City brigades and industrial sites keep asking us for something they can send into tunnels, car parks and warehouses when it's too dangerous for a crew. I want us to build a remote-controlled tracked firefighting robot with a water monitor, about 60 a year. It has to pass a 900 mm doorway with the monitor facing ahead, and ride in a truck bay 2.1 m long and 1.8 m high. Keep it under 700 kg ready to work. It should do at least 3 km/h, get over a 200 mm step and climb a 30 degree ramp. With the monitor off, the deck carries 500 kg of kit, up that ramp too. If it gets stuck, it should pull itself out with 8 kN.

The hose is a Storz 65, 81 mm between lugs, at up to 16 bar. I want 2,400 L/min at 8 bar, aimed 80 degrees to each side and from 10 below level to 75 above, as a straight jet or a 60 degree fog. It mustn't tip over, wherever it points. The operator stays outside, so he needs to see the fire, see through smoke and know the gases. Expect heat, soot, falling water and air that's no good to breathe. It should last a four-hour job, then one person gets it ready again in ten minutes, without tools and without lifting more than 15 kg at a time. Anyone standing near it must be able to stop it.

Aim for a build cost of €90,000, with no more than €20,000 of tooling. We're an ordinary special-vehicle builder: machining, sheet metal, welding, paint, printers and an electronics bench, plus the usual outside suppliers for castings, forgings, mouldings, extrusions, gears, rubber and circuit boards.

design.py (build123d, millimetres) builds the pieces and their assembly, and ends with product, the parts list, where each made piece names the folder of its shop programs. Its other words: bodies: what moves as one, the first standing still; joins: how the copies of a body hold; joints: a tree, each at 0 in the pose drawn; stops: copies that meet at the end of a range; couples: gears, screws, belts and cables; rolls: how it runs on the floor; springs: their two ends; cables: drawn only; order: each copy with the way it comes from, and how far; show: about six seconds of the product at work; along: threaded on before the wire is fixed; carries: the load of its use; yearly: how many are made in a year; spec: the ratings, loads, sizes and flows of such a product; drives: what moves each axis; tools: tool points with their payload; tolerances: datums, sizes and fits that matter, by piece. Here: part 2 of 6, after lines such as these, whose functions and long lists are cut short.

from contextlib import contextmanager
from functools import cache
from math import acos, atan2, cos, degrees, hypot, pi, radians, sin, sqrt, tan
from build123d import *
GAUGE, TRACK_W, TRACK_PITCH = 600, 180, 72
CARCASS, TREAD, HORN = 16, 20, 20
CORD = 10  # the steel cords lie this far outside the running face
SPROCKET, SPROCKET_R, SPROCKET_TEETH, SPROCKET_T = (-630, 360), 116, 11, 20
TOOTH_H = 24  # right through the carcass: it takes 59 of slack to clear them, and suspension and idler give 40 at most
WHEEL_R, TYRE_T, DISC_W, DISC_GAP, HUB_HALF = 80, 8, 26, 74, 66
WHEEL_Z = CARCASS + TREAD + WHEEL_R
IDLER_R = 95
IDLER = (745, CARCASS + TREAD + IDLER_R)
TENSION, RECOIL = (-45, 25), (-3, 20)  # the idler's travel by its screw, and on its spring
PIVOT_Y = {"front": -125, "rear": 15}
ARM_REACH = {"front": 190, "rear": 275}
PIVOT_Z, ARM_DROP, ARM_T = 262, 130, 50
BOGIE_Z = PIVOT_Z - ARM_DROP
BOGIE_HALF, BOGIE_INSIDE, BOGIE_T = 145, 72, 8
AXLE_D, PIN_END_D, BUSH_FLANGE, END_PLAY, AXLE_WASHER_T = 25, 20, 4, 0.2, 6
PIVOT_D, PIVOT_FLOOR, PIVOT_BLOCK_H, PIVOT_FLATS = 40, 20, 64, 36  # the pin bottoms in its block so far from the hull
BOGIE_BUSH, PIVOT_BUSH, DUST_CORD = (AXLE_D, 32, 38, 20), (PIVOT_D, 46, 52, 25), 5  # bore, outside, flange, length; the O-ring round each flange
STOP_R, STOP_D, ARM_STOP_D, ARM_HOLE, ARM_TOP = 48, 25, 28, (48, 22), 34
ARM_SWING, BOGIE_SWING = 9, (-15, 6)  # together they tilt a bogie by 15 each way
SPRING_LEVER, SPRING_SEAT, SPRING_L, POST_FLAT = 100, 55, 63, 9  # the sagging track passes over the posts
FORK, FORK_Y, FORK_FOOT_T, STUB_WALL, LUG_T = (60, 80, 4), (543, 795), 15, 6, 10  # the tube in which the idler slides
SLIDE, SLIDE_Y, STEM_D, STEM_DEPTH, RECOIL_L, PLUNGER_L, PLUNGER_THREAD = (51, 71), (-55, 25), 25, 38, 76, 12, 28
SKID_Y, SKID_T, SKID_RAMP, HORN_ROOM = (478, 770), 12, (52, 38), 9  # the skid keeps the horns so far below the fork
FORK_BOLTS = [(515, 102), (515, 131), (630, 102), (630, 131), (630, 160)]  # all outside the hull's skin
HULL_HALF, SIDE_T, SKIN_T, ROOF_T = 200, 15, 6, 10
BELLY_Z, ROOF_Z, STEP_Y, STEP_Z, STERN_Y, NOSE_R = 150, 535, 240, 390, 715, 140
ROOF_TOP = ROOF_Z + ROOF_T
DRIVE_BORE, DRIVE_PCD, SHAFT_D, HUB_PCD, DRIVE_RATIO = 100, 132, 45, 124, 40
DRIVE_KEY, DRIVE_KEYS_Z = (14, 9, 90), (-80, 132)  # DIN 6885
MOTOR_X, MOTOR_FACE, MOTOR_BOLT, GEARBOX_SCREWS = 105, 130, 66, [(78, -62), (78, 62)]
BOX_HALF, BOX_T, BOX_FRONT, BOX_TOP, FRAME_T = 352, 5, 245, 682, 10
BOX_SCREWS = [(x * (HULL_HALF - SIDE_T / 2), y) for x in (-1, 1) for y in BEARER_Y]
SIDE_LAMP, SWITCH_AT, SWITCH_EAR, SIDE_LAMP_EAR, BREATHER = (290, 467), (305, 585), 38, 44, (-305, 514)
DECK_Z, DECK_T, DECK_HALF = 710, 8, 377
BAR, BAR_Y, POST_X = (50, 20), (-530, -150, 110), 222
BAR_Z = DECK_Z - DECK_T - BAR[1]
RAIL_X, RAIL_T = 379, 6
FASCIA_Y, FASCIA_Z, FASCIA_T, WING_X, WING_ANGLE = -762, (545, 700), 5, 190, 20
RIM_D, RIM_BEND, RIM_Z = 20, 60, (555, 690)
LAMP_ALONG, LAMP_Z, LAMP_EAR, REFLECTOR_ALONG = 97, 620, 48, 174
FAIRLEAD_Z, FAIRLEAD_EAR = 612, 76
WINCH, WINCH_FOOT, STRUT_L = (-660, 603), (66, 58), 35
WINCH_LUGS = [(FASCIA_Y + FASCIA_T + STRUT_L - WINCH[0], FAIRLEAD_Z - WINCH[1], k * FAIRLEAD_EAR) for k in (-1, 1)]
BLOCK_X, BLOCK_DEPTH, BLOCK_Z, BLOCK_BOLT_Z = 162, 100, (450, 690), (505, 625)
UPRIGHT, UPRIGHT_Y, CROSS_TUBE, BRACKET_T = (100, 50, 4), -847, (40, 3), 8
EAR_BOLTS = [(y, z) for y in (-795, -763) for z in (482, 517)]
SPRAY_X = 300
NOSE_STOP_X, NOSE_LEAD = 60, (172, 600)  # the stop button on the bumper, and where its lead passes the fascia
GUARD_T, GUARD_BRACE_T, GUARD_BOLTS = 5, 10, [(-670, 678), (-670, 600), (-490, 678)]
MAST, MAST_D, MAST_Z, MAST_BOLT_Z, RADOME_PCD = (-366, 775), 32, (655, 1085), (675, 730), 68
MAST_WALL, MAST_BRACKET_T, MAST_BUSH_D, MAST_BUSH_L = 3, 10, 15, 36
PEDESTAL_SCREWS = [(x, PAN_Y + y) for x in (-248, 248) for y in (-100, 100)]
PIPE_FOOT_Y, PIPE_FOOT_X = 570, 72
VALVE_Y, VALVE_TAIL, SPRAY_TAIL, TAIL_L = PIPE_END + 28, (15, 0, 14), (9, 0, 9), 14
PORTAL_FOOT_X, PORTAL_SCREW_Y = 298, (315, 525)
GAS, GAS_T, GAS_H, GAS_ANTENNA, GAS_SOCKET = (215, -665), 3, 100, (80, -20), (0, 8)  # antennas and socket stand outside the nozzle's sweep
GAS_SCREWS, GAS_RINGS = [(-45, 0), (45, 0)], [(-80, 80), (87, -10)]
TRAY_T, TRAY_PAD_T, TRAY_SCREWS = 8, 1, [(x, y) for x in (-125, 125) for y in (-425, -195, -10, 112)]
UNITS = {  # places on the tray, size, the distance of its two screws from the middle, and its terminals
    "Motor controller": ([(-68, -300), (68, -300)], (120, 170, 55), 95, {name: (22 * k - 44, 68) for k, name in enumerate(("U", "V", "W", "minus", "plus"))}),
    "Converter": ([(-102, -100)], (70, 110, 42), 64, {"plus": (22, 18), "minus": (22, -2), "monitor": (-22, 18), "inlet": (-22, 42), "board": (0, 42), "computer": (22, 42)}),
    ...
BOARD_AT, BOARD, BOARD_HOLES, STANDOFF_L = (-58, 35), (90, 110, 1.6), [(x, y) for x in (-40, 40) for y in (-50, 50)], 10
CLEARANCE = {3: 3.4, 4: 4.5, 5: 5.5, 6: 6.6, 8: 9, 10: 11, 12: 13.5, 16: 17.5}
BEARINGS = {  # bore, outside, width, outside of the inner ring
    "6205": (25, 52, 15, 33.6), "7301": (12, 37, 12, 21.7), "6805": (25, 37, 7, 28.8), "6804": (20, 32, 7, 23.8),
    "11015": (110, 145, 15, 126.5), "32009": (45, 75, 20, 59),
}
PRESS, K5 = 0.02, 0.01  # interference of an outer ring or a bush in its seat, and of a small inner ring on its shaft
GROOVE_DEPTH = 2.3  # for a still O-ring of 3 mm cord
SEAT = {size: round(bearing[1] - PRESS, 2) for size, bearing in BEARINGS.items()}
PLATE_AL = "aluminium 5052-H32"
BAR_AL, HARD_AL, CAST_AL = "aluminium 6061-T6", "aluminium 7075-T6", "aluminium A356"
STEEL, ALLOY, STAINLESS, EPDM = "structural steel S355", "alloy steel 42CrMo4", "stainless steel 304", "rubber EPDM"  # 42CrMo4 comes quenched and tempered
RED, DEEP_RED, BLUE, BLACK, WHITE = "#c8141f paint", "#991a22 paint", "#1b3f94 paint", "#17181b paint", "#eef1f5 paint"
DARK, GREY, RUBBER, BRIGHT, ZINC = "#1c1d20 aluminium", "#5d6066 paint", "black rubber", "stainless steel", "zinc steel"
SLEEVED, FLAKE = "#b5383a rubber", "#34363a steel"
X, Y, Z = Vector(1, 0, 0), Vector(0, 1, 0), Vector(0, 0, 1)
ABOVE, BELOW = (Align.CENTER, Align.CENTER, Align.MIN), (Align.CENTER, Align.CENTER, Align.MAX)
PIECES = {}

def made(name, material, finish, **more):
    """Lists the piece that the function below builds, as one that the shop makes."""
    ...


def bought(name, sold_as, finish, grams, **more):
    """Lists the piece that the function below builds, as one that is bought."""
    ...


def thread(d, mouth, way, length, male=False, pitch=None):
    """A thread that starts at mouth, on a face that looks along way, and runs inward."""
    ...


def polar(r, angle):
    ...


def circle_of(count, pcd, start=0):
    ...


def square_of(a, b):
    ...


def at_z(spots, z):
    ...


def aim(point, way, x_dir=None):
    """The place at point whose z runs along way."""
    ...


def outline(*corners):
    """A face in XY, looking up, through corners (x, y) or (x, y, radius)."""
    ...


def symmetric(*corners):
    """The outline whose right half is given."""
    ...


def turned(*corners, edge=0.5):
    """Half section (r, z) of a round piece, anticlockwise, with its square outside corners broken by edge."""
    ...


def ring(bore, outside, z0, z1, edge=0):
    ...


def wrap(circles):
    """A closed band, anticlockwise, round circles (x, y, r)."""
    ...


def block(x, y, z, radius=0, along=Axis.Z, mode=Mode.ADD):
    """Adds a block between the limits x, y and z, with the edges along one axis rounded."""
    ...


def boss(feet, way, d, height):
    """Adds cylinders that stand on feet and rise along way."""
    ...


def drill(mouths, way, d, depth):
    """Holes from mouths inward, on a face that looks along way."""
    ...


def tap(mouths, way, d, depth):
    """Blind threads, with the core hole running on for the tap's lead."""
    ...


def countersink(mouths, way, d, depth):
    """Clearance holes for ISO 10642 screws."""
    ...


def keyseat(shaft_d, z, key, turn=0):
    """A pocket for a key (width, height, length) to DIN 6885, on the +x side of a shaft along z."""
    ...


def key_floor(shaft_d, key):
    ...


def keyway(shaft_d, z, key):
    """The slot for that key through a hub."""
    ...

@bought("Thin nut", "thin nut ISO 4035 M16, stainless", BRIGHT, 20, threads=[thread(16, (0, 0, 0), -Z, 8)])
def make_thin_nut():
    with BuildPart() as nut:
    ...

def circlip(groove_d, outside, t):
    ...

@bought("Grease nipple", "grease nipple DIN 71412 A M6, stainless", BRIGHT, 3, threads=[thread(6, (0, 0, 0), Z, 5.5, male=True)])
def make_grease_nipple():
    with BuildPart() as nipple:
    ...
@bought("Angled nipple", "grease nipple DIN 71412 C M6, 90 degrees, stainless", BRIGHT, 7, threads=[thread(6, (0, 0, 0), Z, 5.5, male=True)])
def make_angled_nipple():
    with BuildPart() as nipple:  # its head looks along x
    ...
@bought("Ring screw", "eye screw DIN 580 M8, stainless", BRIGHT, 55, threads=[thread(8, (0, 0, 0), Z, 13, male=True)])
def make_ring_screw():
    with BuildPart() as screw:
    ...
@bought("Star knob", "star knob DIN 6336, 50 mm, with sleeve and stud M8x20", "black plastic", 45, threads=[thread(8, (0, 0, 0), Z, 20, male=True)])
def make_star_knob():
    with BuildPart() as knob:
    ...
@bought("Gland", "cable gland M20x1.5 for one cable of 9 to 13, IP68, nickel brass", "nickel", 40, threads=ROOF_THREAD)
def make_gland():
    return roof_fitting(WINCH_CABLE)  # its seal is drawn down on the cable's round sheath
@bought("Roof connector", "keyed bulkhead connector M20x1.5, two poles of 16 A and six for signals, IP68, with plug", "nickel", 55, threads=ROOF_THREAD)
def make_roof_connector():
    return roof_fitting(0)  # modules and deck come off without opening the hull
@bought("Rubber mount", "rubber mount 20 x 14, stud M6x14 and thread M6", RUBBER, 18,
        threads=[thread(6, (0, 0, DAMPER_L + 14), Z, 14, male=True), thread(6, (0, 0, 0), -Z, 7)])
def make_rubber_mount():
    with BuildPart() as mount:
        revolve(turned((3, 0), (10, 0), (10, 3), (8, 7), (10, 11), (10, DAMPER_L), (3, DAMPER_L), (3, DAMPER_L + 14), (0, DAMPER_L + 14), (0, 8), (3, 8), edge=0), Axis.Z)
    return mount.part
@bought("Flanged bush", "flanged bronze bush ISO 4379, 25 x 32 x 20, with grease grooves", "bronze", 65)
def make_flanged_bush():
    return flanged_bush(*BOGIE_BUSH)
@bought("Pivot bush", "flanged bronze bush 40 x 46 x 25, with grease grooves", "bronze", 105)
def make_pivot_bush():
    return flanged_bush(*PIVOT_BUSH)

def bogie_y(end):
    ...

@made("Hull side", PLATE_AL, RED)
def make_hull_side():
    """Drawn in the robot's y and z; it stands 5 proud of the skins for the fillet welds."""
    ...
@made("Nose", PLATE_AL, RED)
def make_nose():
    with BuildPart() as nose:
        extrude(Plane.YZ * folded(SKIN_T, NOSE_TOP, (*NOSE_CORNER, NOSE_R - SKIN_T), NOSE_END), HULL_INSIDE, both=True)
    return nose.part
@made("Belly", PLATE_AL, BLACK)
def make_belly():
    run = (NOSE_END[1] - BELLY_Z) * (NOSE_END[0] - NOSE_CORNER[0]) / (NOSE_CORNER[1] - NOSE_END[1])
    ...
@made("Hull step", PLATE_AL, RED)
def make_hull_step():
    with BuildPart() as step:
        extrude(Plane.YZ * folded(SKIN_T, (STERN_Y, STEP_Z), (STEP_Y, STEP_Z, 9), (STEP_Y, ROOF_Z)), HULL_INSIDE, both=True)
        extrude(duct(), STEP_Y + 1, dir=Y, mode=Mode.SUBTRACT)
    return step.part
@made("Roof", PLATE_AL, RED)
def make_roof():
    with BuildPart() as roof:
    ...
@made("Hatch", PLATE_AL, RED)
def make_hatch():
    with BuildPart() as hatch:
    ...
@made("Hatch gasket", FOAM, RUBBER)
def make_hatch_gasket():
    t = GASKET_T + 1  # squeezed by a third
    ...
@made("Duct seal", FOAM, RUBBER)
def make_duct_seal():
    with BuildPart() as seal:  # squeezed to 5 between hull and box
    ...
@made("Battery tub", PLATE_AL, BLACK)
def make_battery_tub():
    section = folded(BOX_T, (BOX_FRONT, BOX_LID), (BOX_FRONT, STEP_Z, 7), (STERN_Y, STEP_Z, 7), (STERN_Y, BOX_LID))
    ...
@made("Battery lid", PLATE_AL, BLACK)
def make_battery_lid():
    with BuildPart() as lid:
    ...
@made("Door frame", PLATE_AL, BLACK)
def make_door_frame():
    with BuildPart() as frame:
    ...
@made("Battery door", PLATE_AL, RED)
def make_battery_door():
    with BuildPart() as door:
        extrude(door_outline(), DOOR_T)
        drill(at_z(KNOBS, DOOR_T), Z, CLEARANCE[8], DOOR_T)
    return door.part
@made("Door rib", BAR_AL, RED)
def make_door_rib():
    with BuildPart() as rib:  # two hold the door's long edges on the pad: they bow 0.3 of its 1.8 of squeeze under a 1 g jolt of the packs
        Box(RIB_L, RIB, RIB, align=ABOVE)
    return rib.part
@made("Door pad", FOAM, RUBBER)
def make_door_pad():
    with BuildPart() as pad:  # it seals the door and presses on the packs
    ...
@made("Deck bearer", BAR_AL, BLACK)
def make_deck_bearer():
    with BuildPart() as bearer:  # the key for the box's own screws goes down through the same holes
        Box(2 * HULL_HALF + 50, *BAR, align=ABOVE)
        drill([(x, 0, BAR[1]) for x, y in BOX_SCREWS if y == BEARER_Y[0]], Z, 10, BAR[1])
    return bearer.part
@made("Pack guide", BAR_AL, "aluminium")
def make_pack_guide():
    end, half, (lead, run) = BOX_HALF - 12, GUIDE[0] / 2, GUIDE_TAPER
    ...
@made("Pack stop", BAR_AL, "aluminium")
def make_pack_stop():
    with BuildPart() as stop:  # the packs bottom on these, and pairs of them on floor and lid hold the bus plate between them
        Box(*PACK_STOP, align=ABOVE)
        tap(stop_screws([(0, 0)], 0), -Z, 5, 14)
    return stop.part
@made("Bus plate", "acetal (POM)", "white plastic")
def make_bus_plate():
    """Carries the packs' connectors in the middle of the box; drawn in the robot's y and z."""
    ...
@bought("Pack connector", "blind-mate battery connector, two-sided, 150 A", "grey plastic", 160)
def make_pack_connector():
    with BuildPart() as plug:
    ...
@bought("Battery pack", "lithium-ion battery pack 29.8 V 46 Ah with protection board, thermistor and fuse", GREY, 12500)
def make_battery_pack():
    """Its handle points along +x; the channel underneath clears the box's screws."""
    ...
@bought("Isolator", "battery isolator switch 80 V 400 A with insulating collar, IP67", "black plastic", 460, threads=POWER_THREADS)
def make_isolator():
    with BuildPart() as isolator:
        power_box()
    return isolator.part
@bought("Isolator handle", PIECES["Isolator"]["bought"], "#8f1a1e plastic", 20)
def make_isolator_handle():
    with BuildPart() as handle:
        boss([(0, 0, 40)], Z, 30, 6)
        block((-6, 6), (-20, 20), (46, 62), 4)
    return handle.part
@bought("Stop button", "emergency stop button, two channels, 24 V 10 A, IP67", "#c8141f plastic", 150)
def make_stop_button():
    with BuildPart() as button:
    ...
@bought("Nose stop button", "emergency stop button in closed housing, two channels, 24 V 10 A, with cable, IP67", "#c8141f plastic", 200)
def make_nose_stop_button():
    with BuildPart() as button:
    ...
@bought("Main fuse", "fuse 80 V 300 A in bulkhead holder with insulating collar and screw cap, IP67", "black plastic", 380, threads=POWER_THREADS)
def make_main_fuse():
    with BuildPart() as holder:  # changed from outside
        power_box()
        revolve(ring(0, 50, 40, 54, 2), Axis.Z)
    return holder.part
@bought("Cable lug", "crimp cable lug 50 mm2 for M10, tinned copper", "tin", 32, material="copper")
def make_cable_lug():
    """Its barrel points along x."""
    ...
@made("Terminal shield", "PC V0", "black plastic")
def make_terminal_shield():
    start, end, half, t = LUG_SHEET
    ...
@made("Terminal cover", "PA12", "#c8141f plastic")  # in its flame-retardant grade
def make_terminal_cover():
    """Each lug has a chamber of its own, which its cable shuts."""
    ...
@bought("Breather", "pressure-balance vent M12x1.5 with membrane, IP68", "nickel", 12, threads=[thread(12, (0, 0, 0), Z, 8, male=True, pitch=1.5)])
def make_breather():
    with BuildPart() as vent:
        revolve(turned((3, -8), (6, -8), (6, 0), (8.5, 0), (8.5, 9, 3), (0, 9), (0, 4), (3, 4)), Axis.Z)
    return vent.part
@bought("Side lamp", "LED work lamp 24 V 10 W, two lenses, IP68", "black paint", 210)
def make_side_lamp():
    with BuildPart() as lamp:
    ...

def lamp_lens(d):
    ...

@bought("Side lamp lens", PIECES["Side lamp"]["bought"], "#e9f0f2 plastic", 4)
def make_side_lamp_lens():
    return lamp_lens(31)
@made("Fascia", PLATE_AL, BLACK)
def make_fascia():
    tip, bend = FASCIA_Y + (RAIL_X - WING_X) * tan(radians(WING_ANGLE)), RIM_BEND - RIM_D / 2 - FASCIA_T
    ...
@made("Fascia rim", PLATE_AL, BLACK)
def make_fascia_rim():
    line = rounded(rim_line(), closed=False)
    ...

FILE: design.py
@made("Side rail", PLATE_AL, BLACK)
def make_side_rail():
    """Drawn in the robot's y and z, with the lifting eye and the gusset behind the fascia."""
    top = DECK_Z - DECK_T
    with BuildPart() as rail:
        extrude(outline((-700, top, 5), (-719, FASCIA_Z[0], 5), (-686, FASCIA_Z[0], 5), (-620, 657, 30), (350, 657, 5), (350, top, 5),
                        (-432, top, 6), (-448, 768, 20), (-565, top, 30)), RAIL_T)
        drill([(-465, 730, RAIL_T)], Z, 15, RAIL_T)
        drill([(-640, 680, RAIL_T), (-565, 680, RAIL_T)], Z, 13, RAIL_T)
        drill(at_z(GUARD_BOLTS, RAIL_T), Z, CLEARANCE[8], RAIL_T)
    return rail.part


@made("Guard brace", PLATE_AL, BLACK)
def make_guard_brace():
    """Drawn in the robot's y and z; it passes over the track, from the side rail to the guard."""
    with BuildPart() as brace:
        extrude(outline((-690, 530, 5), (-470, 530, 5), (-470, 692, 8), (-510, 692, 8), (-510, 560, 10), (-650, 560, 10), (-650, 692, 8), (-690, 692, 8)), GUARD_BRACE_T)
        drill(at_z(GUARD_BOLTS, GUARD_BRACE_T), Z, 8, GUARD_BRACE_T)
    return brace.part


@made("Sprocket guard", PLATE_AL, BLACK)
def make_sprocket_guard():
    """Drawn in the robot's y and z; it covers the sprocket's side and the track's run-ins."""
    with BuildPart() as guard:
        extrude(outline((-610, 146, 15), (-440, 280, 30), (-440, 470, 20), (-470, 560, 15), (-690, 560, 15), (-758, 430, 80), (-758, 311, 90)), GUARD_T)
    return guard.part


@made("Cross bar", BAR_AL, BLACK)
def make_cross_bar():
    with BuildPart() as bar:
        Box(2 * RAIL_X, *BAR, align=ABOVE)
        drill([(s * POST_X, 0, BAR[1]) for s in (-1, 1)], Z, CLEARANCE[8], BAR[1])
        drill([(s * SPRAY_X, 0, BAR[1]) for s in (-1, 1)], Z, 10, BAR[1])
    return bar.part


@made("Deck post", BAR_AL, DARK)
def make_deck_post():
    length = BAR_Z - ROOF_TOP
    with BuildPart() as post:
        revolve(ring(0, 35, 0, length, 1), Axis.Z)
        tap([(0, 0, 0)], -Z, 8, 20)
        tap([(0, 0, length)], Z, 8, 20)
    return post.part


def module_screws():
    """Where the deck is tapped for the modules' ring screws."""
    return {"pedestal": PEDESTAL_SCREWS, "pipe": [(s * PIPE_FOOT_X, PIPE_FOOT_Y) for s in (-1, 1)],
            "portal": [(s * PORTAL_FOOT_X, y) for s in (-1, 1) for y in PORTAL_SCREW_Y], "gas": [(GAS[0] + x, GAS[1] + y) for x, y in GAS_RINGS]}


@made("Deck", PLATE_AL, RED)
def make_deck():
    with BuildPart() as deck:
        with BuildSketch():
            add(symmetric((175, -608, 40), (178, -745, 22), (DECK_HALF, -674, 15), (DECK_HALF, 385, 15), (350, 410, 15), (350, 550, 20), (225, 665, 20)))
            for s in (-1, 1):
                with Locations((s * 180, -420), (s * 180, 190)):
                    SlotOverall(255, 88, mode=Mode.SUBTRACT)
                add(outline((s * 230, 25, 12), (s * 335, -15, 12), (s * 335, 75, 12), (s * 230, 75, 12)), mode=Mode.SUBTRACT)
                add(outline((s * 65, 415, 12), (s * 215, 415, 12), (s * 160, 515, 12), (s * 65, 515, 12)), mode=Mode.SUBTRACT)
                add(outline((s * 60, -10, 12), (s * 185, -10, 12), (s * 185, 20, 12), (s * 60, 72, 12)), mode=Mode.SUBTRACT)
                with Locations((s * 312, -222)):
                    RectangleRounded(46, 56, 8, mode=Mode.SUBTRACT)
                with Locations((s * 125, 290)):
                    RectangleRounded(65, 26, 8, mode=Mode.SUBTRACT)
                with Locations(*[(s * x, y) for x in (200, 285) for y in (-655, -485)], (s * 262, -595)):
                    Circle(12, mode=Mode.SUBTRACT)
                with Locations(*[(s * 243, y) for y in (-655, -565, -485)], (s * 70, -572), (s * 322, -110), (s * 322, -75), (s * 315, -300)):
                    Circle(7, mode=Mode.SUBTRACT)
            with Locations((0, -572)):
                Circle(12, mode=Mode.SUBTRACT)
        extrude(amount=DECK_T)
        countersink([(s * POST_X, y, DECK_T) for s in (-1, 1) for y in BAR_Y], Z, 8, DECK_T)
        drill(at_z(BOX_SCREWS, DECK_T), Z, CLEARANCE[10], DECK_T)
        drill(at_z([p for spots in module_screws().values() for p in spots], DECK_T), Z, 8, DECK_T)
    return deck.part


@bought("Edge reflector", "reflector strip 800 x 28, self-adhesive", "#f4f6f8 plastic", 190)
def make_edge_reflector():
    with BuildPart() as strip:
        extrude(Plane.XZ * outline((-14, 0), (14, 0), (14, 2), (4, 11), (-4, 11), (-14, 2)), 400, both=True)
    return strip.part


@bought("Head lamp", "LED work lamp 24 V 20 W, four lenses, flush mount, IP68", "black paint", 420)
def make_head_lamp():
    with BuildPart() as lamp:
        block((-39, 39), (-39, 39), (-55, 0), 8)
        block((-LAMP_EAR - 8, LAMP_EAR + 8), (-44, 44), (0, 4), 9)
        drill([(k * LAMP_EAR, 0, 4) for k in (-1, 1)], Z, CLEARANCE[5], 4)
    return lamp.part


@bought("Head lamp lens", PIECES["Head lamp"]["bought"], "#e9f0f2 plastic", 5)
def make_head_lamp_lens():
    return lamp_lens(33)


@bought("Reflector", "red reflector 78 x 22, self-adhesive", "#8c1016 plastic", 14)
def make_reflector():
    with BuildPart() as reflector:
        block((-11, 11), (-39, 39), (0, 6), 4)
    return reflector.part


@bought("Winch", "winch 11 kN with motor 60 V 2 kW, planetary gears, brake and CAN controller", "black paint", 7400,
        threads=[thread(8, p, -X, 16) for p in WINCH_LUGS])
def make_winch():
    """Along z, with its feet toward -y."""
    height = WINCH[1] - ROOF_TOP
    with BuildPart() as winch:
        revolve(turned((0, -165), (40, -165), (40, -76), (48, -76), (48, -56), (0, -56), edge=2), Axis.Z)
        revolve(turned((0, 56), (48, 56), (48, 130), (30, 130), (30, 160), (0, 160), edge=2), Axis.Z)
        revolve(ring(0, 20, -56, 56), Axis.Z)
        for k in (-1, 1):
            z = (k * WINCH_FOOT[0] - 10, k * WINCH_FOOT[0] + 10)
            block((-34, 34), (-height, 0), z)
            block((-WINCH_FOOT[1] - 9, WINCH_FOOT[1] + 9), (-height, 8 - height), z)
            block((-24, 24), (0, 52), z)
        block((-30, 30), (50, 56), (-76, 76), 6, Axis.Y)
        boss(WINCH_LUGS, X, 20, 30)
        drill(WINCH_LUGS, -X, 8, 18)
        drill([(x, 8 - height, z) for z, x in square_of(*WINCH_FOOT)], Y, CLEARANCE[8], 8)
    return winch.part


@bought("Winch drum", PIECES["Winch"]["bought"], "zinc steel", 2100)
def make_winch_drum():
    turns = [p for k in range(12) for p in ((33, -51 + 8.5 * k), (37, -46.75 + 8.5 * k))]
    with BuildPart() as drum:
        revolve(turned((10.05, -55.9), (47, -55.9), (47, -51), *turns, (33, 51), (47, 51), (47, 55.9), (10.05, 55.9), edge=0), Axis.Z)
    return drum.part


@made("Rim cap", PLATE_AL, BLACK)
def make_rim_cap():
    with BuildPart() as cap:
        with BuildSketch():
            Circle(RIM_D / 2 - 1)
        extrude(amount=2)
    return cap.part


@bought("Fairlead", "hawse fairlead 170 x 60 for winch rope", "#3a3c40 aluminium", 260)
def make_fairlead():
    with BuildPart() as fairlead:
        with BuildSketch():
            RectangleRounded(176, 64, 18)
            SlotOverall(110, 24, mode=Mode.SUBTRACT)
        extrude(amount=16)
        chamfer(fairlead.edges().group_by(Axis.Z)[-1], 3)
        drill([(k * FAIRLEAD_EAR, 0, 16) for k in (-1, 1)], Z, CLEARANCE[8], 16)
        drill([(k * FAIRLEAD_EAR, 0, 16) for k in (-1, 1)], Z, 15, 9)
    return fairlead.part


@made("Fairlead strut", BAR_AL, DARK)
def make_fairlead_strut():
    with BuildPart() as strut:  # takes the rope's push from the fairlead back into the winch's frame
        revolve(ring(CLEARANCE[8], 20, 0, STRUT_L, 0.5), Axis.Z)
    return strut.part


@bought("Winch hook", "winch hook 12 kN with thimble", "#a01820 paint", 240)
def make_winch_hook():
    with BuildPart() as hook:
        revolve(turned((3.2, -14), (11.85, -14), (11.85, 0), (16, 0), (16, 8), (7, 14), (7, 20), (0, 20), (0, 10), (3.2, 10)), Axis.Z)  # the rope is swaged in
        with BuildSketch(Plane.YZ):
            with BuildLine():
                CenterArc((-14, 36), 22, -70, 290)
            trace(line_width=13)
        extrude(amount=8, both=True)
    return hook.part


@bought("Spray head", "flat-fan spray nozzle with side hose tail 6 and fixing stud M10, brass", "brass", 35, threads=[thread(10, (0, 0, 0), Z, 12, male=True)])
def make_spray_head():
    with BuildPart() as head:  # cools the track
        revolve(turned((0, -12), (5, -12), (5, 0), (9, 0), (9, 16), (4, 22), (1, 22), (1, 18), (3, 16), (3, 6), (0, 6)), Axis.Z)
        hose_tail(SPRAY_TAIL, X)
    return head.part


# ================================================================ bumper
def box_section(w, h, wall):
    with BuildSketch() as section:
        RectangleRounded(w, h, 2 * wall)
        RectangleRounded(w - 2 * wall, h - 2 * wall, wall, mode=Mode.SUBTRACT)
    return section.sketch


@made("Bumper upright", STEEL, BLACK)
def make_bumper_upright():
    with BuildPart() as upright:
        extrude(Plane.XY.offset(BLOCK_Z[0]) * box_section(*UPRIGHT), BLOCK_Z[1] - BLOCK_Z[0] + 5)
        drill([(0, UPRIGHT[1] / 2, z) for z in BLOCK_BOLT_Z], Y, CLEARANCE[12], UPRIGHT[1])
    return upright.part


@made("Bumper top tube", STEEL, BLACK)
def make_bumper_top_tube():
    with BuildPart() as tube:
        extrude(box_section(CROSS_TUBE[0], *CROSS_TUBE), BLOCK_X + 75, both=True)
        drill([(-CROSS_TUBE[0] / 2, 0, NOSE_STOP_X + k * SWITCH_EAR) for k in (-1, 1)], -X, 5, CROSS_TUBE[1])
    return tube.part


@made("Bumper low tube", STEEL, BLACK)
def make_bumper_low_tube():
    with BuildPart() as tube:
        extrude(box_section(CROSS_TUBE[0], *CROSS_TUBE), BLOCK_X - UPRIGHT[0] / 2, both=True)
    return tube.part


@made("Bumper bracket", STEEL, BLACK)
def make_bumper_bracket():
    back = UPRIGHT_Y + UPRIGHT[1] / 2
    with BuildPart() as bracket:
        extrude(outline((back, 458), (-746, 464, 8), (-746, 534, 8), (back, 538)), BRACKET_T)
        drill(at_z(EAR_BOLTS, BRACKET_T), Z, CLEARANCE[12], BRACKET_T)
    return bracket.part


@bought("Bumper block", "rubber dock buffer 240 x 100 x 100", RUBBER, 2000, material="rubber")
def make_bumper_block():
    with BuildPart() as buffer:
        extrude(Plane.XY.offset(BLOCK_Z[0]) * symmetric((30, -BLOCK_DEPTH, 5), (49, 0)), BLOCK_Z[1] - BLOCK_Z[0])
        drill([(0, -BLOCK_DEPTH, z) for z in BLOCK_BOLT_Z], -Y, CLEARANCE[12], BLOCK_DEPTH)
        drill([(0, -BLOCK_DEPTH, z) for z in BLOCK_BOLT_Z], -Y, 26, BLOCK_DEPTH - 25)
    return buffer.part


# ================================================================ mast
@made("Mast bracket", PLATE_AL, BLACK)
def make_mast_bracket():
    with BuildPart() as bracket:
        extrude(outline((590, BOX_TOP), (STERN_Y, BOX_TOP), (STERN_Y, 650), (MAST[1] + 20, 650, 8), (MAST[1] + 20, 752, 10), (610, 752, 25)), MAST_BRACKET_T)
        drill([(MAST[1], z, MAST_BRACKET_T) for z in MAST_BOLT_Z], Z, CLEARANCE[8], MAST_BRACKET_T)
        drill([(660, 720, MAST_BRACKET_T)], Z, 30, MAST_BRACKET_T)
    return bracket.part


@made("Mast tube", BAR_AL, BLACK)
def make_mast_tube():
    with BuildPart() as tube:
        revolve(ring(MAST_D - 2 * MAST_WALL, MAST_D, *MAST_Z), Axis.Z)
        drill([(MAST_D / 2, 0, z) for z in MAST_BOLT_Z], X, MAST_BUSH_D + 0.25, MAST_D)
    return tube.part


@made("Mast bush", BAR_AL, BLACK)
def make_mast_bush():
    with BuildPart() as bush:  # the bolt clamps it, and not the tube's walls
        revolve(ring(CLEARANCE[8], MAST_BUSH_D, -MAST_BUSH_L / 2, MAST_BUSH_L / 2), Axis.Z)
    return bush.part


@made("Mast plate", PLATE_AL, BLACK)
def make_mast_plate():
    with BuildPart() as plate:
        revolve(ring(MAST_D - 2 * MAST_WALL, 88, 0, 5), Axis.Z)
        drill(at_z(circle_of(4, RADOME_PCD), 5), Z, CLEARANCE[4], 5)
    return plate.part


@bought("Radome", "radio antenna in radome, 2.4 GHz, IP67", "#eef1f5 plastic", 210, threads=[thread(4, (*p, 0), -Z, 8) for p in circle_of(4, RADOME_PCD)])
def make_radome():
    with BuildPart() as radome:
        revolve(turned((0, 0), (46, 0), (46, 14), (44, 16), (43, 44, 14), (0, 47)), Axis.Z)
        drill(at_z(circle_of(4, RADOME_PCD), 0), -Z, 4, 9)
    return radome.part


# ================================================================ track drive; z runs outward from the hull's side
TRACK_Z = GAUGE / 2 - HULL_HALF  # the middle of the track
HOUSING_FLANGE, HOUSING_END, HUB_END = 14, 82, 182
DRIVE_BEARINGS_Z, DRIVE_SEAL_Z, DRIVE_O_RING_Z, CONE_SHIM_T = (-8, 48), 72, -5, 0.5
CONE_ABUTMENT, CUP_ABUTMENT = 51, 68  # they clear the cage of a 32009
CONE_SPACER_L = (DRIVE_BEARINGS_Z[1] - DRIVE_BEARINGS_Z[0] - BEARINGS["32009"][2] - CONE_SHIM_T) / 2
SEAL_LAND_D, SEAL_LAND_Z = 58, (DRIVE_BEARINGS_Z[1] + BEARINGS["32009"][2], HOUSING_END + 2)
GEARBOX = "right-angle planetary gearbox 40:1, 900 N m, hollow shaft 45"
MOTOR = "brushless motor 60 V 4 kW 3000 rpm with spring brake 24 V 20 N m and encoder"


def track_line(offset):
    """The track's running face, or a line so far outside it, in the robot's y and z."""
    return wrap([(*SPROCKET, SPROCKET_R + offset), (bogie_y("front") - BOGIE_HALF, WHEEL_Z, WHEEL_R + offset), (*IDLER, IDLER_R + offset)])


def track_stations(phase):
    """A place on the running face at each pitch, phase pitches past a drive window: x runs along the track, y inward."""
    line = track_line(CORD)
    count = round(line.length / TRACK_PITCH)
    first = line.param_at_point((SPROCKET[0] - SPROCKET_R - CORD, SPROCKET[1]))
    spots = [(first + (k + phase) / count) % 1 for k in range(count)]
    return [aim(line @ u, Z, line % u) * Pos(0, CORD) for u in spots]


@bought("Track", "rubber track 180 x 72, flame retardant, with steel cords and core bars", "#1b1c1f rubber", 36000, material="rubber")
def make_track():
    half = TRACK_W / 2
    tread = outline((-34, -half), (10, -half), (10, -28), (15, -16), (15, 16), (34, 28), (34, half), (-10, half), (-10, 28), (-15, 16), (-15, -16), (-34, -28))
    horn = symmetric((16, -6), (7, HORN))
    with BuildPart() as track:
        extrude(Face(track_line(CARCASS)), half, both=True)
        extrude(Sketch([at * (Plane.XZ.offset(6) * tread) for at in track_stations(0.5)]), CARCASS + TREAD)
        extrude(Face(track_line(CARCASS + TREAD)), half, both=True, mode=Mode.INTERSECT)
        extrude(Face(track_line(0)), half, both=True, mode=Mode.SUBTRACT)
        extrude(Sketch([at * Pos(0, 0, z) * horn for at in track_stations(0.5) for z in (-33, 14)]), 19)
        with Locations(*track_stations(0)):
            Box(40, 2 * CARCASS + 2, SPROCKET_T + 4, mode=Mode.SUBTRACT)
    return track.part


@made("Sprocket", "wear steel 450 HB", BLACK)
def make_sprocket():
    corners = []
    for k in range(SPROCKET_TEETH):
        for r, angle in ((SPROCKET_R, -8.5), (SPROCKET_R + TOOTH_H, -4), (SPROCKET_R + TOOTH_H, 4), (SPROCKET_R, 8.5)):
            corners.append(polar(r, angle + 360 * k / SPROCKET_TEETH))
    with BuildPart() as sprocket:
        with BuildSketch():
            Circle(SPROCKET_R)
            Polygon(*corners, align=None)
            Circle(40.15, mode=Mode.SUBTRACT)
            with PolarLocations(92, SPROCKET_TEETH):
                Circle(12, mode=Mode.SUBTRACT)
        extrude(amount=SPROCKET_T)
        drill(at_z(circle_of(6, HUB_PCD), SPROCKET_T), Z, 10, SPROCKET_T)
    return sprocket.part


@made("Sprocket hub", "steel C45", FLAKE)
def make_sprocket_hub():
    seat, start, bore = TRACK_Z + SPROCKET_T / 2, SEAL_LAND_Z[1], SHAFT_D / 2 - 0.025
    with BuildPart() as hub:  # shrunk on 0.03 tight, which bears the reversing torque; the key backs it up
        revolve(turned((bore, start), (40, start), (40, seat), (75, seat), (75, seat + 12),
                       (50, seat + 12), (50, HUB_END + 5), (36, HUB_END + 5), (36, HUB_END), (bore, HUB_END), edge=1), Axis.Z)
        keyway(SHAFT_D, (start, HUB_END), DRIVE_KEY)
        drill(at_z(circle_of(6, HUB_PCD), seat + 12), Z, CLEARANCE[10], 12)
    return hub.part

@made("Seal sleeve", "stainless steel 420", BRIGHT)
def make_seal_sleeve(stock=0):
    bore, land, recess = SHAFT_D / 2 - stock, SEAL_LAND_D / 2 + stock, SHAFT_D / 2 + GROOVE_DEPTH
    start, end, floor, lead = SEAL_LAND_Z[0] - stock, SEAL_LAND_Z[1] + stock, SEAL_LAND_Z[1] - 4, 1 + 1.4 * stock
    with BuildPart() as sleeve:  # the shaft seal's hard, ground land; an O-ring in its end shuts it against shaft and keyway
        revolve(turned((bore, start), (land - lead, start), (land, start + 2.5 * lead), (land, end), (recess, end), (recess, floor, 0.5), (bore, floor),
                       edge=0.3 + 2 * stock), Axis.Z)
    return sleeve.part


@made("Hub cap", STAINLESS, BRIGHT)
def make_hub_cap():
    with BuildPart() as cap:
        revolve(turned((CLEARANCE[10] / 2, 0), (29, 0), (29, 7), (26, 10), (11.2, 10), (CLEARANCE[10] / 2, 4.3)), Axis.Z)
    return cap.part


@made("Drive shaft", ALLOY, "steel")
def make_drive_shaft():
    r, seat, collar, seat_end = SHAFT_D / 2 - 0.01, (SHAFT_D + K5) / 2, DRIVE_BEARINGS_Z[0], SEAL_LAND_Z[0]
    with BuildPart() as shaft:  # k6 under the bearings' cones
        revolve(turned((0, -135), (r, -135), (r, collar - 6), (27, collar - 6), (27, collar), (seat, collar), (seat, seat_end - 1), (r, seat_end),
                       (r, HUB_END - 2), (0, HUB_END - 2), edge=1), Axis.Z)
        for z in DRIVE_KEYS_Z:
            keyseat(SHAFT_D, z, DRIVE_KEY)
        tap([(0, 0, HUB_END - 2)], Z, 10, 22)
    return shaft.part


@made("Bearing housing", BAR_AL, DARK)
def make_bearing_housing():
    spigot, seat, groove = DRIVE_BORE / 2 - 0.03, SEAT["32009"] / 2, DRIVE_O_RING_Z
    inner_end = DRIVE_BEARINGS_Z[0] + BEARINGS["32009"][2]
    with BuildPart() as housing:
        revolve(turned((seat, -10), (spigot, -10), (spigot, groove - 2), (47.6, groove - 2), (47.6, groove + 2), (spigot, groove + 2), (spigot, 0),
                       (79, 0), (79, HOUSING_FLANGE), (52, HOUSING_FLANGE), (52, HOUSING_END), (seat, HOUSING_END), (seat, DRIVE_BEARINGS_Z[1]),
                       (CUP_ABUTMENT / 2, DRIVE_BEARINGS_Z[1]), (CUP_ABUTMENT / 2, inner_end), (seat, inner_end), edge=0.8), Axis.Z)
        drill(at_z(circle_of(6, DRIVE_PCD), HOUSING_FLANGE), Z, CLEARANCE[10], HOUSING_FLANGE)
    return housing.part


@made("Cone spacer", ALLOY, "steel")
def make_cone_spacer():
    with BuildPart() as spacer:  # two, with a picked shim between them, set the taper bearings' preload, so that the hub's screw can be drawn tight
        revolve(ring(SHAFT_D + 0.2, CONE_ABUTMENT, 0, CONE_SPACER_L, 0.3), Axis.Z)
    return spacer.part


GEARBOX_MID = MOTOR_X - HULL_HALF
CROWN = (GEARBOX_MID + 20.1, GEARBOX_MID + 36)  # the wheel on the gearbox's output


@bought("Gearbox case", GEARBOX, GREY, 12500, threads=[thread(10, (*p, -SIDE_T), Z, 20) for p in circle_of(6, DRIVE_PCD) + GEARBOX_SCREWS]
        + [thread(10, (MOTOR_FACE, y, GEARBOX_MID + z), X, 16) for y, z in square_of(MOTOR_BOLT, MOTOR_BOLT)])
def make_gearbox_case():
    back = 2 * GEARBOX_MID + SIDE_T
    with BuildPart() as case:
        extrude(Plane.XY.offset(back) * outline((-88, -88, 80), (95, -88, 10), (95, 88, 10), (-88, 88, 80)), -SIDE_T - back)
        boss([(95, 0, GEARBOX_MID)], X, 140, 20)
        block((MOTOR_FACE - 18, MOTOR_FACE), (-79, 79), (GEARBOX_MID - 79, GEARBOX_MID + 79), 12, Axis.X)
        revolve(ring(0, DRIVE_BORE - 0.1, -SIDE_T - 4, 4 - SIDE_T, 0.5), Axis.Z)
        drill([(0, 0, 4 - SIDE_T)], Z, 70.1, 139)
        drill([(MOTOR_FACE, 0, GEARBOX_MID)], X, 40.1, MOTOR_FACE - 30)
        drill([(MOTOR_FACE, 0, GEARBOX_MID)], X, 110, 4)
        drill([(0, 0, CROWN[1] + 0.1)], Z, 142, CROWN[1] - CROWN[0] + 0.2)
        drill([(MOTOR_FACE - 14.9, 0, GEARBOX_MID)], X, 61, 12.2)
        drill(at_z(circle_of(6, DRIVE_PCD) + GEARBOX_SCREWS, -SIDE_T), Z, 10, 22)
        drill([(MOTOR_FACE, y, GEARBOX_MID + z) for y, z in square_of(MOTOR_BOLT, MOTOR_BOLT)], X, 10, 18)
    return case.part


@bought("Gearbox output", GEARBOX, "steel", 3200)
def make_gearbox_output():
    with BuildPart() as sleeve:
        revolve(ring(SHAFT_D, 70, -149.9, -SIDE_T), Axis.Z)
        revolve(ring(SHAFT_D, 140, *CROWN), Axis.Z)
        keyway(SHAFT_D, (-149.9, -SIDE_T), DRIVE_KEY)
    return sleeve.part


@bought("Gearbox input", GEARBOX, "steel", 900)
def make_gearbox_input():
    """In the motor's frame: z runs from its flange to its tail."""
    with BuildPart() as sleeve:
        revolve(ring(0, 40, 36 - MOTOR_FACE, -5), Axis.Z)
        revolve(ring(0, 60, -27, -15), Axis.Z)
        drill([(0, 0, -5)], Z, 24, 47)
        keyway(24, (-52, -5), (8, 7))
    return sleeve.part


MOTOR_L, BRAKE_L = 225, 48


@bought("Motor stator", MOTOR, "black paint", 11500)
def make_motor_stator():
    fins = [p for z in range(40, 190, 15) for p in ((70, z), (77, z), (77, z + 7), (70, z + 7))]
    with BuildPart() as stator:
        revolve(turned((12.55, -3.5), (54.95, -3.5), (54.95, 0), (70, 0), *fins, (70, MOTOR_L), (12.55, MOTOR_L), (12.55, MOTOR_L - 25),
                       (43, MOTOR_L - 25), (43, 25), (12.55, 25), edge=0), Axis.Z)
        block((-79, 79), (-79, 79), (0, 14), 12)
        drill([(0, 0, 14)], Z, 25.1, 14)
        drill(at_z(square_of(MOTOR_BOLT, MOTOR_BOLT), 14), Z, CLEARANCE[10], 14)
        block((-32, 32), (66, 100), (MOTOR_L - 75, MOTOR_L - 5), 5, Axis.Y)
        with Locations((0, 87, 28)):
            Torus(16, 4.5)  # the eye by which motor and gearbox hang level
    return stator.part


@bought("Motor rotor", MOTOR, "steel", 5200)
def make_motor_rotor():
    tail = MOTOR_L + BRAKE_L + 15
    with BuildPart() as rotor:
        revolve(turned((0, -50), (11.99, -50), (11.99, -4), (12.5, -4), (12.5, 25.1), (42, 25.1), (42, MOTOR_L - 25.1), (12.5, MOTOR_L - 25.1),
                       (12.5, MOTOR_L + 6), (48, MOTOR_L + 6), (48, MOTOR_L + 14), (8, MOTOR_L + 14), (8, tail), (0, tail), edge=0), Axis.Z)
        block((0, key_floor(24, (8, 7)) + 7), (-4, 4), (-46, -10))
    return rotor.part


@bought("Motor brake", MOTOR, ZINC, 2400)
def make_motor_brake():
    with BuildPart() as brake:
        revolve(turned((50, MOTOR_L), (62, MOTOR_L), (62, MOTOR_L + BRAKE_L), (9, MOTOR_L + BRAKE_L), (9, MOTOR_L + 14.3), (50, MOTOR_L + 14.3)), Axis.Z)
    return brake.part


@bought("Motor encoder", MOTOR, "aluminium", 180)
def make_motor_encoder():
    start = MOTOR_L + BRAKE_L
    with BuildPart() as encoder:
        revolve(turned((8.3, start), (29, start), (29, start + 26), (0, start + 26), (0, start + 16), (8.3, start + 16), edge=1), Axis.Z)
    return encoder.part


# ================================================================ suspension
THRUST_FACE = ARM_T / 2 + BUSH_FLANGE + END_PLAY  # from the arm's middle
PIVOT_MIDDLE, PIVOT_HALF = (PIVOT_Y["rear"] + PIVOT_Y["front"]) / 2, (PIVOT_Y["rear"] - PIVOT_Y["front"]) / 2
PIVOT_BLOCK_L = TRACK_Z - THRUST_FACE  # it reaches from the hull's side to the arms' bushes
PIN_END = BOGIE_INSIDE + BOGIE_T - 1  # pins and axles end just short of the plates' outer faces


def arm_back(end):
    """The ends of the arm's sloping back, over its bogie pin."""
    return (ARM_REACH[end] + 22, ARM_TOP - ARM_DROP), (max(ARM_REACH[end] - 85, SPRING_LEVER + 40), -SPRING_SEAT)


def grease_ports(end):
    """Mouth, way and depth of the holes that feed the rooms between the pivot's and between the bogie's bushes."""
    low, high = map(Vector, arm_back(end))
    along = (high - low).normalized()
    return [(Y * ARM_TOP, Y, ARM_TOP - PIVOT_D / 2), (low + along * 12, along.cross(Z), ARM_TOP)]


def swing_arm(end):
    """The pivot is the origin and x points to the bogie. Curved slots for the stop bars limit both joints."""
    reach, toe = ARM_REACH[end], STOP_R + 19
    with BuildPart() as arm:
        with BuildSketch():
            add(outline((-toe, ARM_TOP, 14), (-toe, -28, 14), (-22, -32, 20), (38, -82, 20), (reach - 100, -82, 25), (reach - 22, -ARM_DROP - ARM_TOP, 25),
                        (reach + toe, -ARM_DROP - ARM_TOP, 18), (reach + toe, ARM_TOP - ARM_DROP, 18), *[(*p, 20) for p in arm_back(end)],
                        (SPRING_LEVER - 36, -SPRING_SEAT, 12), (24, ARM_TOP, 25)))
            SlotArc(Edge.make_circle(STOP_R, Plane.XY, 180 - ARM_SWING, 180), ARM_STOP_D + 0.2, mode=Mode.SUBTRACT)
            with Locations((reach, -ARM_DROP)):
                SlotArc(Edge.make_circle(STOP_R, Plane.XY, *BOGIE_SWING), STOP_D + 0.2, mode=Mode.SUBTRACT)
        extrude(amount=ARM_T / 2, both=True)
        drill([Z * ARM_T / 2], Z, PIVOT_BUSH[1], ARM_T)
        drill([(reach, -ARM_DROP, ARM_T / 2)], Z, BOGIE_BUSH[1], ARM_T)
        drill([(reach - ARM_HOLE[0], ARM_HOLE[1] - ARM_DROP, ARM_T / 2)], Z, 20, ARM_T)
        tap([(SPRING_LEVER, -SPRING_SEAT, 0)], Y, 8, 18)
        for mouth, way, depth in grease_ports(end):
            tap([mouth], way, 6, 7)
            drill([mouth], way, 3, depth)
    return arm.part


@made("Front arm", HARD_AL, DARK)
def make_front_arm():
    return swing_arm("front")


@made("Rear arm", HARD_AL, DARK)
def make_rear_arm():
    return swing_arm("rear")


SPIGOT_R = 11.98


def hull_stud():
    """Half section of the end that goes through the hull's side: thread M20, relief, and spigot 24."""
    return [(0, -40), (8.3, -40), (10, -38.3), (10, 1 - SIDE_T), (8.2, 1 - SIDE_T), (8.2, 5 - SIDE_T), (SPIGOT_R, 5 - SIDE_T)]


def flats(across, z):
    """Two flats on a round piece, which look along y and -y."""
    for s in (-1, 1):
        block((-40, 40), sorted((s * across / 2, s * 40)), z, mode=Mode.SUBTRACT)


def pin_end(middle, d=AXLE_D):
    """Half section of a pin's end: the plate is clamped on the shoulder, so that the arm keeps its end play."""
    return [(d / 2 - 0.02, middle + BOGIE_INSIDE), (PIN_END_D / 2, middle + BOGIE_INSIDE), (PIN_END_D / 2, middle + PIN_END), (0, middle + PIN_END)]


HULL_STUD = [thread(20, (0, 0, -40), -Z, 26, male=True)]


@made("Pivot block", HARD_AL, DARK)
def make_pivot_block():
    """It seats both pins and both stop bars right up to the arms, so that their opposed loads meet in it."""
    pivots = [(k * PIVOT_HALF, 0) for k in (-1, 1)]
    with BuildPart() as pivot_block:
        with BuildSketch():
            SlotCenterToCenter(2 * PIVOT_HALF, PIVOT_BLOCK_H)
        extrude(amount=PIVOT_BLOCK_L)
        drill(at_z(pivots, PIVOT_BLOCK_L), Z, PIVOT_D, PIVOT_BLOCK_L - PIVOT_FLOOR)
        drill(at_z(pivots, PIVOT_FLOOR), Z, 27, PIVOT_FLOOR)
        drill([(k * (PIVOT_HALF - STOP_R), 0, PIVOT_BLOCK_L) for k in (-1, 1)], Z, ARM_STOP_D, PIVOT_BLOCK_L)
    return pivot_block.part


@made("Pivot pin", ALLOY, FLAKE, threads=HULL_STUD)
def make_pivot_pin():
    end = TRACK_Z + BOGIE_INSIDE
    with BuildPart() as pin:  # it has no step where it bends: a skid turn with a full deck gives 112 MPa. Its shoulder clamps the block
        revolve(turned(*hull_stud(), (SPIGOT_R, PIVOT_FLOOR, 1), (PIVOT_D / 2 - 0.02, PIVOT_FLOOR), *pin_end(TRACK_Z, PIVOT_D), edge=0.8), Axis.Z)
        flats(PIVOT_FLATS, (end - 25, end - 5))
        tap([(0, 0, TRACK_Z + PIN_END)], Z, 12, 25)
    return pin.part


@made("Spring post", ALLOY, FLAKE, threads=HULL_STUD)
def make_spring_post():
    with BuildPart() as post:  # one flat bears the spring, and the track's horns pass over the other
        revolve(turned(*hull_stud(), (SPIGOT_R, 0), (24.5, 0), (24.5, TRACK_Z + 28), (0, TRACK_Z + 28)), Axis.Z)
        flats(2 * POST_FLAT, (TRACK_Z - 40, TRACK_Z + 28))
        drill([(0, -POST_FLAT, TRACK_Z)], -Y, 16, 40)
    return post.part


@made("Arm stop", ALLOY, ZINC)
def make_arm_stop():
    r, neck, shoulder = ARM_STOP_D / 2 - 0.03, TRACK_Z + THRUST_FACE, TRACK_Z + BOGIE_INSIDE
    with BuildPart() as bar:  # it slides through the pivot block, and is shut in between hull and tie plate
        revolve(turned((0, 0), (r, 0), (r, neck), (STOP_D / 2, neck + 4), (STOP_D / 2, shoulder), (5.95, shoulder), (5.95, TRACK_Z + PIN_END),
                       (0, TRACK_Z + PIN_END), edge=0.8), Axis.Z)
    return bar.part


@made("Bogie stop", ALLOY, ZINC)
def make_bogie_stop():
    with BuildPart() as bar:
        revolve(turned((0, -PIN_END), (5.95, -PIN_END), (5.95, -BOGIE_INSIDE), (STOP_D / 2, -BOGIE_INSIDE), (STOP_D / 2, BOGIE_INSIDE),
                       (5.95, BOGIE_INSIDE), (5.95, PIN_END), (0, PIN_END)), Axis.Z)
    return bar.part


@made("Bogie pin", ALLOY, ZINC)
def make_bogie_pin():
    with BuildPart() as pin:
        revolve(turned(*[(r, -z) for r, z in reversed(pin_end(0))], *pin_end(0)), Axis.Z)
        for way in (Z, -Z):
            tap([way * PIN_END], way, 12, 25)
    return pin.part


def pin_sleeve(bush):
    """Its collar squeezes the dust ring against the arm; spent grease leaves under that ring, and fills the gap round the pin."""
    bore, r, collar = bush[0] / 2 + 0.1, bush[0] / 2 + 5.5, bush[2] / 2 + DUST_CORD
    end = BOGIE_INSIDE - THRUST_FACE
    with BuildPart() as sleeve:
        revolve(turned((bore, 0), (collar, 0), (collar, 5), (r, 5), (r, end), (bore, end)), Axis.Z)
    return sleeve.part


@made("Pin sleeve", BAR_AL, DARK)
def make_pin_sleeve():
    return pin_sleeve(BOGIE_BUSH)


@made("Pivot sleeve", BAR_AL, DARK)
def make_pivot_sleeve():
    return pin_sleeve(PIVOT_BUSH)


@made("Bogie plate", STEEL, "#4d5056 paint")
def make_bogie_plate():
    drop = WHEEL_Z - BOGIE_Z
    with BuildPart() as plate:
        extrude(outline((0, -34, 100), (BOGIE_HALF + 32, drop - 33, 29), (BOGIE_HALF + 32, drop + 29, 29), (0, 42, 100),
                        (-BOGIE_HALF - 32, drop + 29, 29), (-BOGIE_HALF - 32, drop - 33, 29)), BOGIE_T / 2, both=True)
        drill(at_z([(-BOGIE_HALF, drop), (BOGIE_HALF, drop)], BOGIE_T / 2), Z, AXLE_D + 0.3, BOGIE_T)
        drill([(0, 0, BOGIE_T / 2)], Z, PIN_END_D + 0.3, BOGIE_T)
        drill([(STOP_R, 0, BOGIE_T / 2)], Z, 12.2, BOGIE_T)
    return plate.part


@made("Tie plate", STEEL, "#4d5056 paint")
def make_tie_plate():
    half = PIVOT_HALF
    with BuildPart() as plate:
        extrude(symmetric((half - 30, -40, 40), (half + 36, -26, 24), (half + 36, 26, 24), (half - 30, 40, 40)), BOGIE_T / 2, both=True)
        drill([(k * half, 0, BOGIE_T / 2) for k in (-1, 1)], Z, PIN_END_D + 0.3, BOGIE_T)
        drill([(k * (half - STOP_R), 0, BOGIE_T / 2) for k in (-1, 1)], Z, 12.2, BOGIE_T)
    return plate.part


# ================================================================ wheels and tensioner
BEARING_SEAT = HUB_HALF - BEARINGS["6205"][2]  # where each bearing's inner face lies
DISC_BORE, DISC_WEB, DISC_GROOVE, HUB_BORE = 62, 12, 59, 35
SPACER_D, SPACER_L = 32, BOGIE_INSIDE - HUB_HALF
IDLER_START, IDLER_W = SLIDE[0] / 2 + SPACER_L, 2 * BEARINGS["6205"][2] + SPACER_L  # each idler wheel's hub, from the track's middle


@made("Wheel hub", BAR_AL, DARK)
def make_wheel_hub():
    seat, collar, clip = (DISC_BORE + 0.09) / 2, DISC_GAP / 2, DISC_GAP / 2 + DISC_WEB
    groove = [(seat, clip), (DISC_GROOVE / 2, clip), (DISC_GROOVE / 2, clip + 2.15), (seat, clip + 2.15)]  # DIN 471
    outside = [(23, collar - 7), (34, collar - 7), (34, collar), (seat, collar), *groove, (seat, HUB_HALF)]
    inside = [(SEAT["6205"] / 2, HUB_HALF), (SEAT["6205"] / 2, BEARING_SEAT), (22, BEARING_SEAT), (22, BEARING_SEAT - 4), (HUB_BORE / 2, BEARING_SEAT - 10)]
    with BuildPart() as hub:
        revolve(turned(*[(r, -z) for r, z in reversed(outside)], *outside, *inside, *[(r, -z) for r, z in reversed(inside)]), Axis.Z)
    return hub.part


@bought("Disc circlip", "circlip DIN 471 62 x 2, stainless", BRIGHT, 14)
def make_disc_circlip():
    return circlip(DISC_GROOVE, 71, 2)  # bears the horns' side thrust


@made("Wheel disc", BAR_AL, DARK)
def make_wheel_disc():
    """Dished; z = 0 lies against the hub's collar."""
    r = WHEEL_R - TYRE_T
    with BuildPart() as disc:
        revolve(turned((DISC_BORE / 2, 0), (r, 0), (r, DISC_W), (r - 7, DISC_W), (r - 12, DISC_WEB), (DISC_BORE / 2, DISC_WEB), edge=1), Axis.Z)
        drill(at_z(circle_of(6, r + 20), DISC_WEB), Z, 15, DISC_WEB)
    return disc.part


@made("Idler disc", BAR_AL, DARK)
def make_idler_disc():
    """One runs on each side of the fork, on two bearings of its own; z = 0 is the track's middle."""
    r, seat, start, end, face, width = IDLER_R, SEAT["6205"] / 2, IDLER_START, IDLER_START + IDLER_W, DISC_GAP / 2, BEARINGS["6205"][2]
    with BuildPart() as disc:
        revolve(turned((seat, start), (36, start), (36, face), (r, face), (r, face + DISC_W), (36, face + DISC_W), (36, end), (seat, end),
                       (seat, end - width), (23, end - width), (23, start + width), (seat, start + width), edge=1), Axis.Z)
        drill(at_z(circle_of(6, 124), face + DISC_W), Z, 20, DISC_W)
    return disc.part


@made("Tyre", "rubber NR", "#2b2c2f rubber")
def make_tyre():
    with BuildPart() as tyre:
        revolve(turned((WHEEL_R - TYRE_T, 1), (WHEEL_R, 1, 3), (WHEEL_R, DISC_W - 1, 3), (WHEEL_R - TYRE_T, DISC_W - 1), edge=0), Axis.Z)
    return tyre.part


@made("Wheel axle", ALLOY, ZINC)
def make_wheel_axle():
    r, shoulder = (AXLE_D + K5) / 2, SPACER_D / 2
    with BuildPart() as axle:  # shoulders and spacers bear on the inner rings' whole faces
        revolve(turned((0, -PIN_END), (r, -PIN_END), (r, -BEARING_SEAT), (shoulder, -BEARING_SEAT), (shoulder, BEARING_SEAT), (r, BEARING_SEAT), (r, PIN_END), (0, PIN_END)), Axis.Z)
        for way in (Z, -Z):
            tap([way * PIN_END], way, 12, 25)
    return axle.part


@made("Axle washer", STAINLESS, BRIGHT)
def make_axle_washer():
    with BuildPart() as washer:
        with BuildSketch():
            Circle(18.5)
            Circle(6.5, mode=Mode.SUBTRACT)
        extrude(amount=AXLE_WASHER_T)
    return washer.part


@made("Axle spacer", STAINLESS, BRIGHT)
def make_axle_spacer():
    with BuildPart() as spacer:
        revolve(ring(AXLE_D + 0.2, SPACER_D, 0, SPACER_L, 0.5), Axis.Z)
    return spacer.part


IDLER_AXLE_END = IDLER_START + IDLER_W + SPACER_L - 1


@made("Idler axle", ALLOY, ZINC)
def make_idler_axle(stock=0):
    with BuildPart() as axle:
        revolve(ring(0, AXLE_D + K5 + 2 * stock, -IDLER_AXLE_END, IDLER_AXLE_END, 0.8 + stock), Axis.Z)
        for way in (Z, -Z):
            tap([way * IDLER_AXLE_END], way, 12, 25)
    return axle.part


# Screw, spring and slide lie in the middle of the track, in line with its pull. In these pieces z runs aft from the idler's axis, and y is up, but sideways in the plunger.
FORK_Z = [y - IDLER[0] for y in FORK_Y]
PLUNGER_FACE, KEEPER_Z, KEEPER = SLIDE_Y[0] - RECOIL_L, SLIDE_Y[0] + 8, (6, 50)


@made("Idler fork", STEEL, BLACK)
def make_idler_fork():
    with BuildPart() as fork:  # the axle's spacers run in its slots
        extrude(Plane.XY.offset(FORK_Z[0]) * box_section(*FORK), FORK_Z[1] - FORK_Z[0])
        with BuildSketch(Plane.YZ):
            with Locations((0, sum(TENSION) / 2)):
                SlotOverall(TENSION[1] - TENSION[0] + SPACER_D, SPACER_D + 2, rotation=90)
        extrude(amount=FORK[0] / 2, both=True, mode=Mode.SUBTRACT)
    return fork.part


@made("Fork stub", STEEL, BLACK)
def make_fork_stub():
    with BuildPart() as stub:  # z runs outward from the hull's side
        extrude(Plane.XY.offset(FORK_FOOT_T) * box_section(FORK[0], FORK[0], STUB_WALL), TRACK_Z - FORK[0] / 2 - FORK_FOOT_T)
    return stub.part


@made("Fork foot", STEEL, BLACK)
def make_fork_foot():
    with BuildPart() as foot:  # drawn in the robot's y and z
        block((498, 647), (IDLER[1] - 46, IDLER[1] + 46), (0, FORK_FOOT_T), 12)
        drill(at_z(FORK_BOLTS, FORK_FOOT_T), Z, 12, FORK_FOOT_T)
    return foot.part


@made("Tension lug", STEEL, BLACK)
def make_tension_lug():
    with BuildPart() as lug:  # closes the fork's front end
        block((-FORK[0] / 2 + 1, FORK[0] / 2 - 1), (-FORK[1] / 2 + 1, FORK[1] / 2 - 1), (FORK_Z[0] - LUG_T, FORK_Z[0]), 7)
        drill([Z * FORK_Z[0]], Z, 16.2, LUG_T)
    return lug.part


@made("Track skid", STEEL, BLACK)
def make_track_skid():
    """Drawn in the robot's y and z. A kerb lifts the track against it, between the horns, before they reach the fork."""
    (nose, tail), (run, rise), top = SKID_Y, SKID_RAMP, IDLER[1] - FORK[1] / 2
    sole = top - HORN_ROOM - HORN
    with BuildPart() as skid:
        extrude(outline((nose, sole + rise, 3), (nose + run, sole, 80), (tail - run, sole, 80), (tail, top - 8, 5), (tail, top),
                        (nose + 40, top, 20), (nose + 8, sole + rise + 10, 5)), SKID_T)
    return skid.part


@made("Slide block", HARD_AL, DARK)
def make_slide_block():
    with BuildPart() as slide:
        block((-SLIDE[0] / 2, SLIDE[0] / 2), (-SLIDE[1] / 2, SLIDE[1] / 2), SLIDE_Y, 6)
        drill([X * SLIDE[0] / 2], X, AXLE_D, SLIDE[0])
        drill([Z * SLIDE_Y[0]], -Z, STEM_D, STEM_DEPTH)
        drill([(SLIDE[0] / 2, 0, KEEPER_Z)], X, KEEPER[0], SLIDE[0])
    return slide.part


@made("Tension plunger", "phosphor bronze", "bronze", threads=[thread(16, Z * (PLUNGER_FACE - PLUNGER_L), -Z, PLUNGER_THREAD)])
def make_tension_plunger():
    r, stem, start, end = SLIDE[1] / 2, STEM_D / 2 - 0.1, PLUNGER_FACE - PLUNGER_L, SLIDE_Y[0] + STEM_DEPTH + RECOIL[0]
    with BuildPart() as plunger:  # the screw's nut; its stem guides the springs, and meets the slide before they are flat
        revolve(turned((8, start), (r, start), (r, PLUNGER_FACE), (stem, PLUNGER_FACE), (stem, end), (CLEARANCE[16] / 2, end),
                       (CLEARANCE[16] / 2, start + PLUNGER_THREAD + 0.3), (8, start + PLUNGER_THREAD)), Axis.Z)
        flats(SLIDE[0], (start, PLUNGER_FACE))
        with BuildSketch(Plane.XZ):  # the keeper pin runs in this slot: it holds the springs' preload, and draws the idler forward
            with Locations((0, KEEPER_Z + (sum(RECOIL) - 1) / 2)):
                SlotOverall(RECOIL[1] - RECOIL[0] + KEEPER[0] + 1, KEEPER[0] + 0.5, rotation=90)
        extrude(amount=stem, both=True, mode=Mode.SUBTRACT)
    return plunger.part


@bought("Keeper pin", "slotted spring pin ISO 8752 6 x 50, stainless", BRIGHT, 7, material="stainless spring steel 301")
def make_keeper_pin():
    d, length = KEEPER
    with BuildPart() as pin:  # drawn as fitted; it is 6.5 across when free
        revolve(ring(0.6 * d, d + 0.05, -length / 2, length / 2, 0.4), Axis.Z)
        block((0, d), (-0.3, 0.3), (-length / 2, length / 2), mode=Mode.SUBTRACT)
    return pin.part


# ================================================================ electronics
def tray_plate(z):
    block((-140, 140), (-443, 130), z, 15)


@made("Tray", PLATE_AL, "aluminium")
def make_tray():
    with BuildPart() as tray:  # spreads the drives' heat into the belly
        tray_plate((-TRAY_T, 0))
        drill(at_z(TRAY_SCREWS, 0), Z, 6, TRAY_T)
        drill([(x, y + k * ear, 0) for spots, size, ear, studs in UNITS.values() for x, y in spots for k in (-1, 1)], Z, 5, TRAY_T)
        drill([(BOARD_AT[0] + x, BOARD_AT[1] + y, 0) for x, y in BOARD_HOLES], Z, 3, TRAY_T)
    return tray.part


@bought("Thermal pad", "thermal gap pad 1.2 mm, 3 W/mK, cut to size", "#8d93a0 rubber", 450, material="silicone")
def make_thermal_pad():
    with BuildPart() as pad:
        tray_plate((-TRAY_T - TRAY_PAD_T - 0.2, -TRAY_T))
        drill(at_z(TRAY_SCREWS, 0), Z, 8, 2 * TRAY_T)
    return pad.part


def tray_unit(name, fins=0):
    """A cased unit with two ears, cooling fins and terminal studs."""
    spots, (w, length, h), ear, studs = UNITS[name]
    with BuildPart() as unit:
        block((-w / 2, w / 2), (-length / 2, length / 2), (0, h - 10), 6)
        block((-12, 12), (-ear - 7, ear + 7), (0, 4), 5)
        drill([(0, k * ear, 4) for k in (-1, 1)], Z, CLEARANCE[5], 4)
        for k in range(fins):
            x = (w - 24) * (k / (fins - 1) - 0.5)
            block((x - 2, x + 2), (8 - length / 2, min(y for x, y in studs.values()) - 16), (h - 10, h))
        boss(at_z(studs.values(), h - 10), Z, 12, 10)
    return unit.part


@bought("Motor controller", "brushless motor controller 60 V 150 A, CAN, with precharge and encoder input", "aluminium", 1400)
def make_motor_controller():
    return tray_unit("Motor controller", 9)
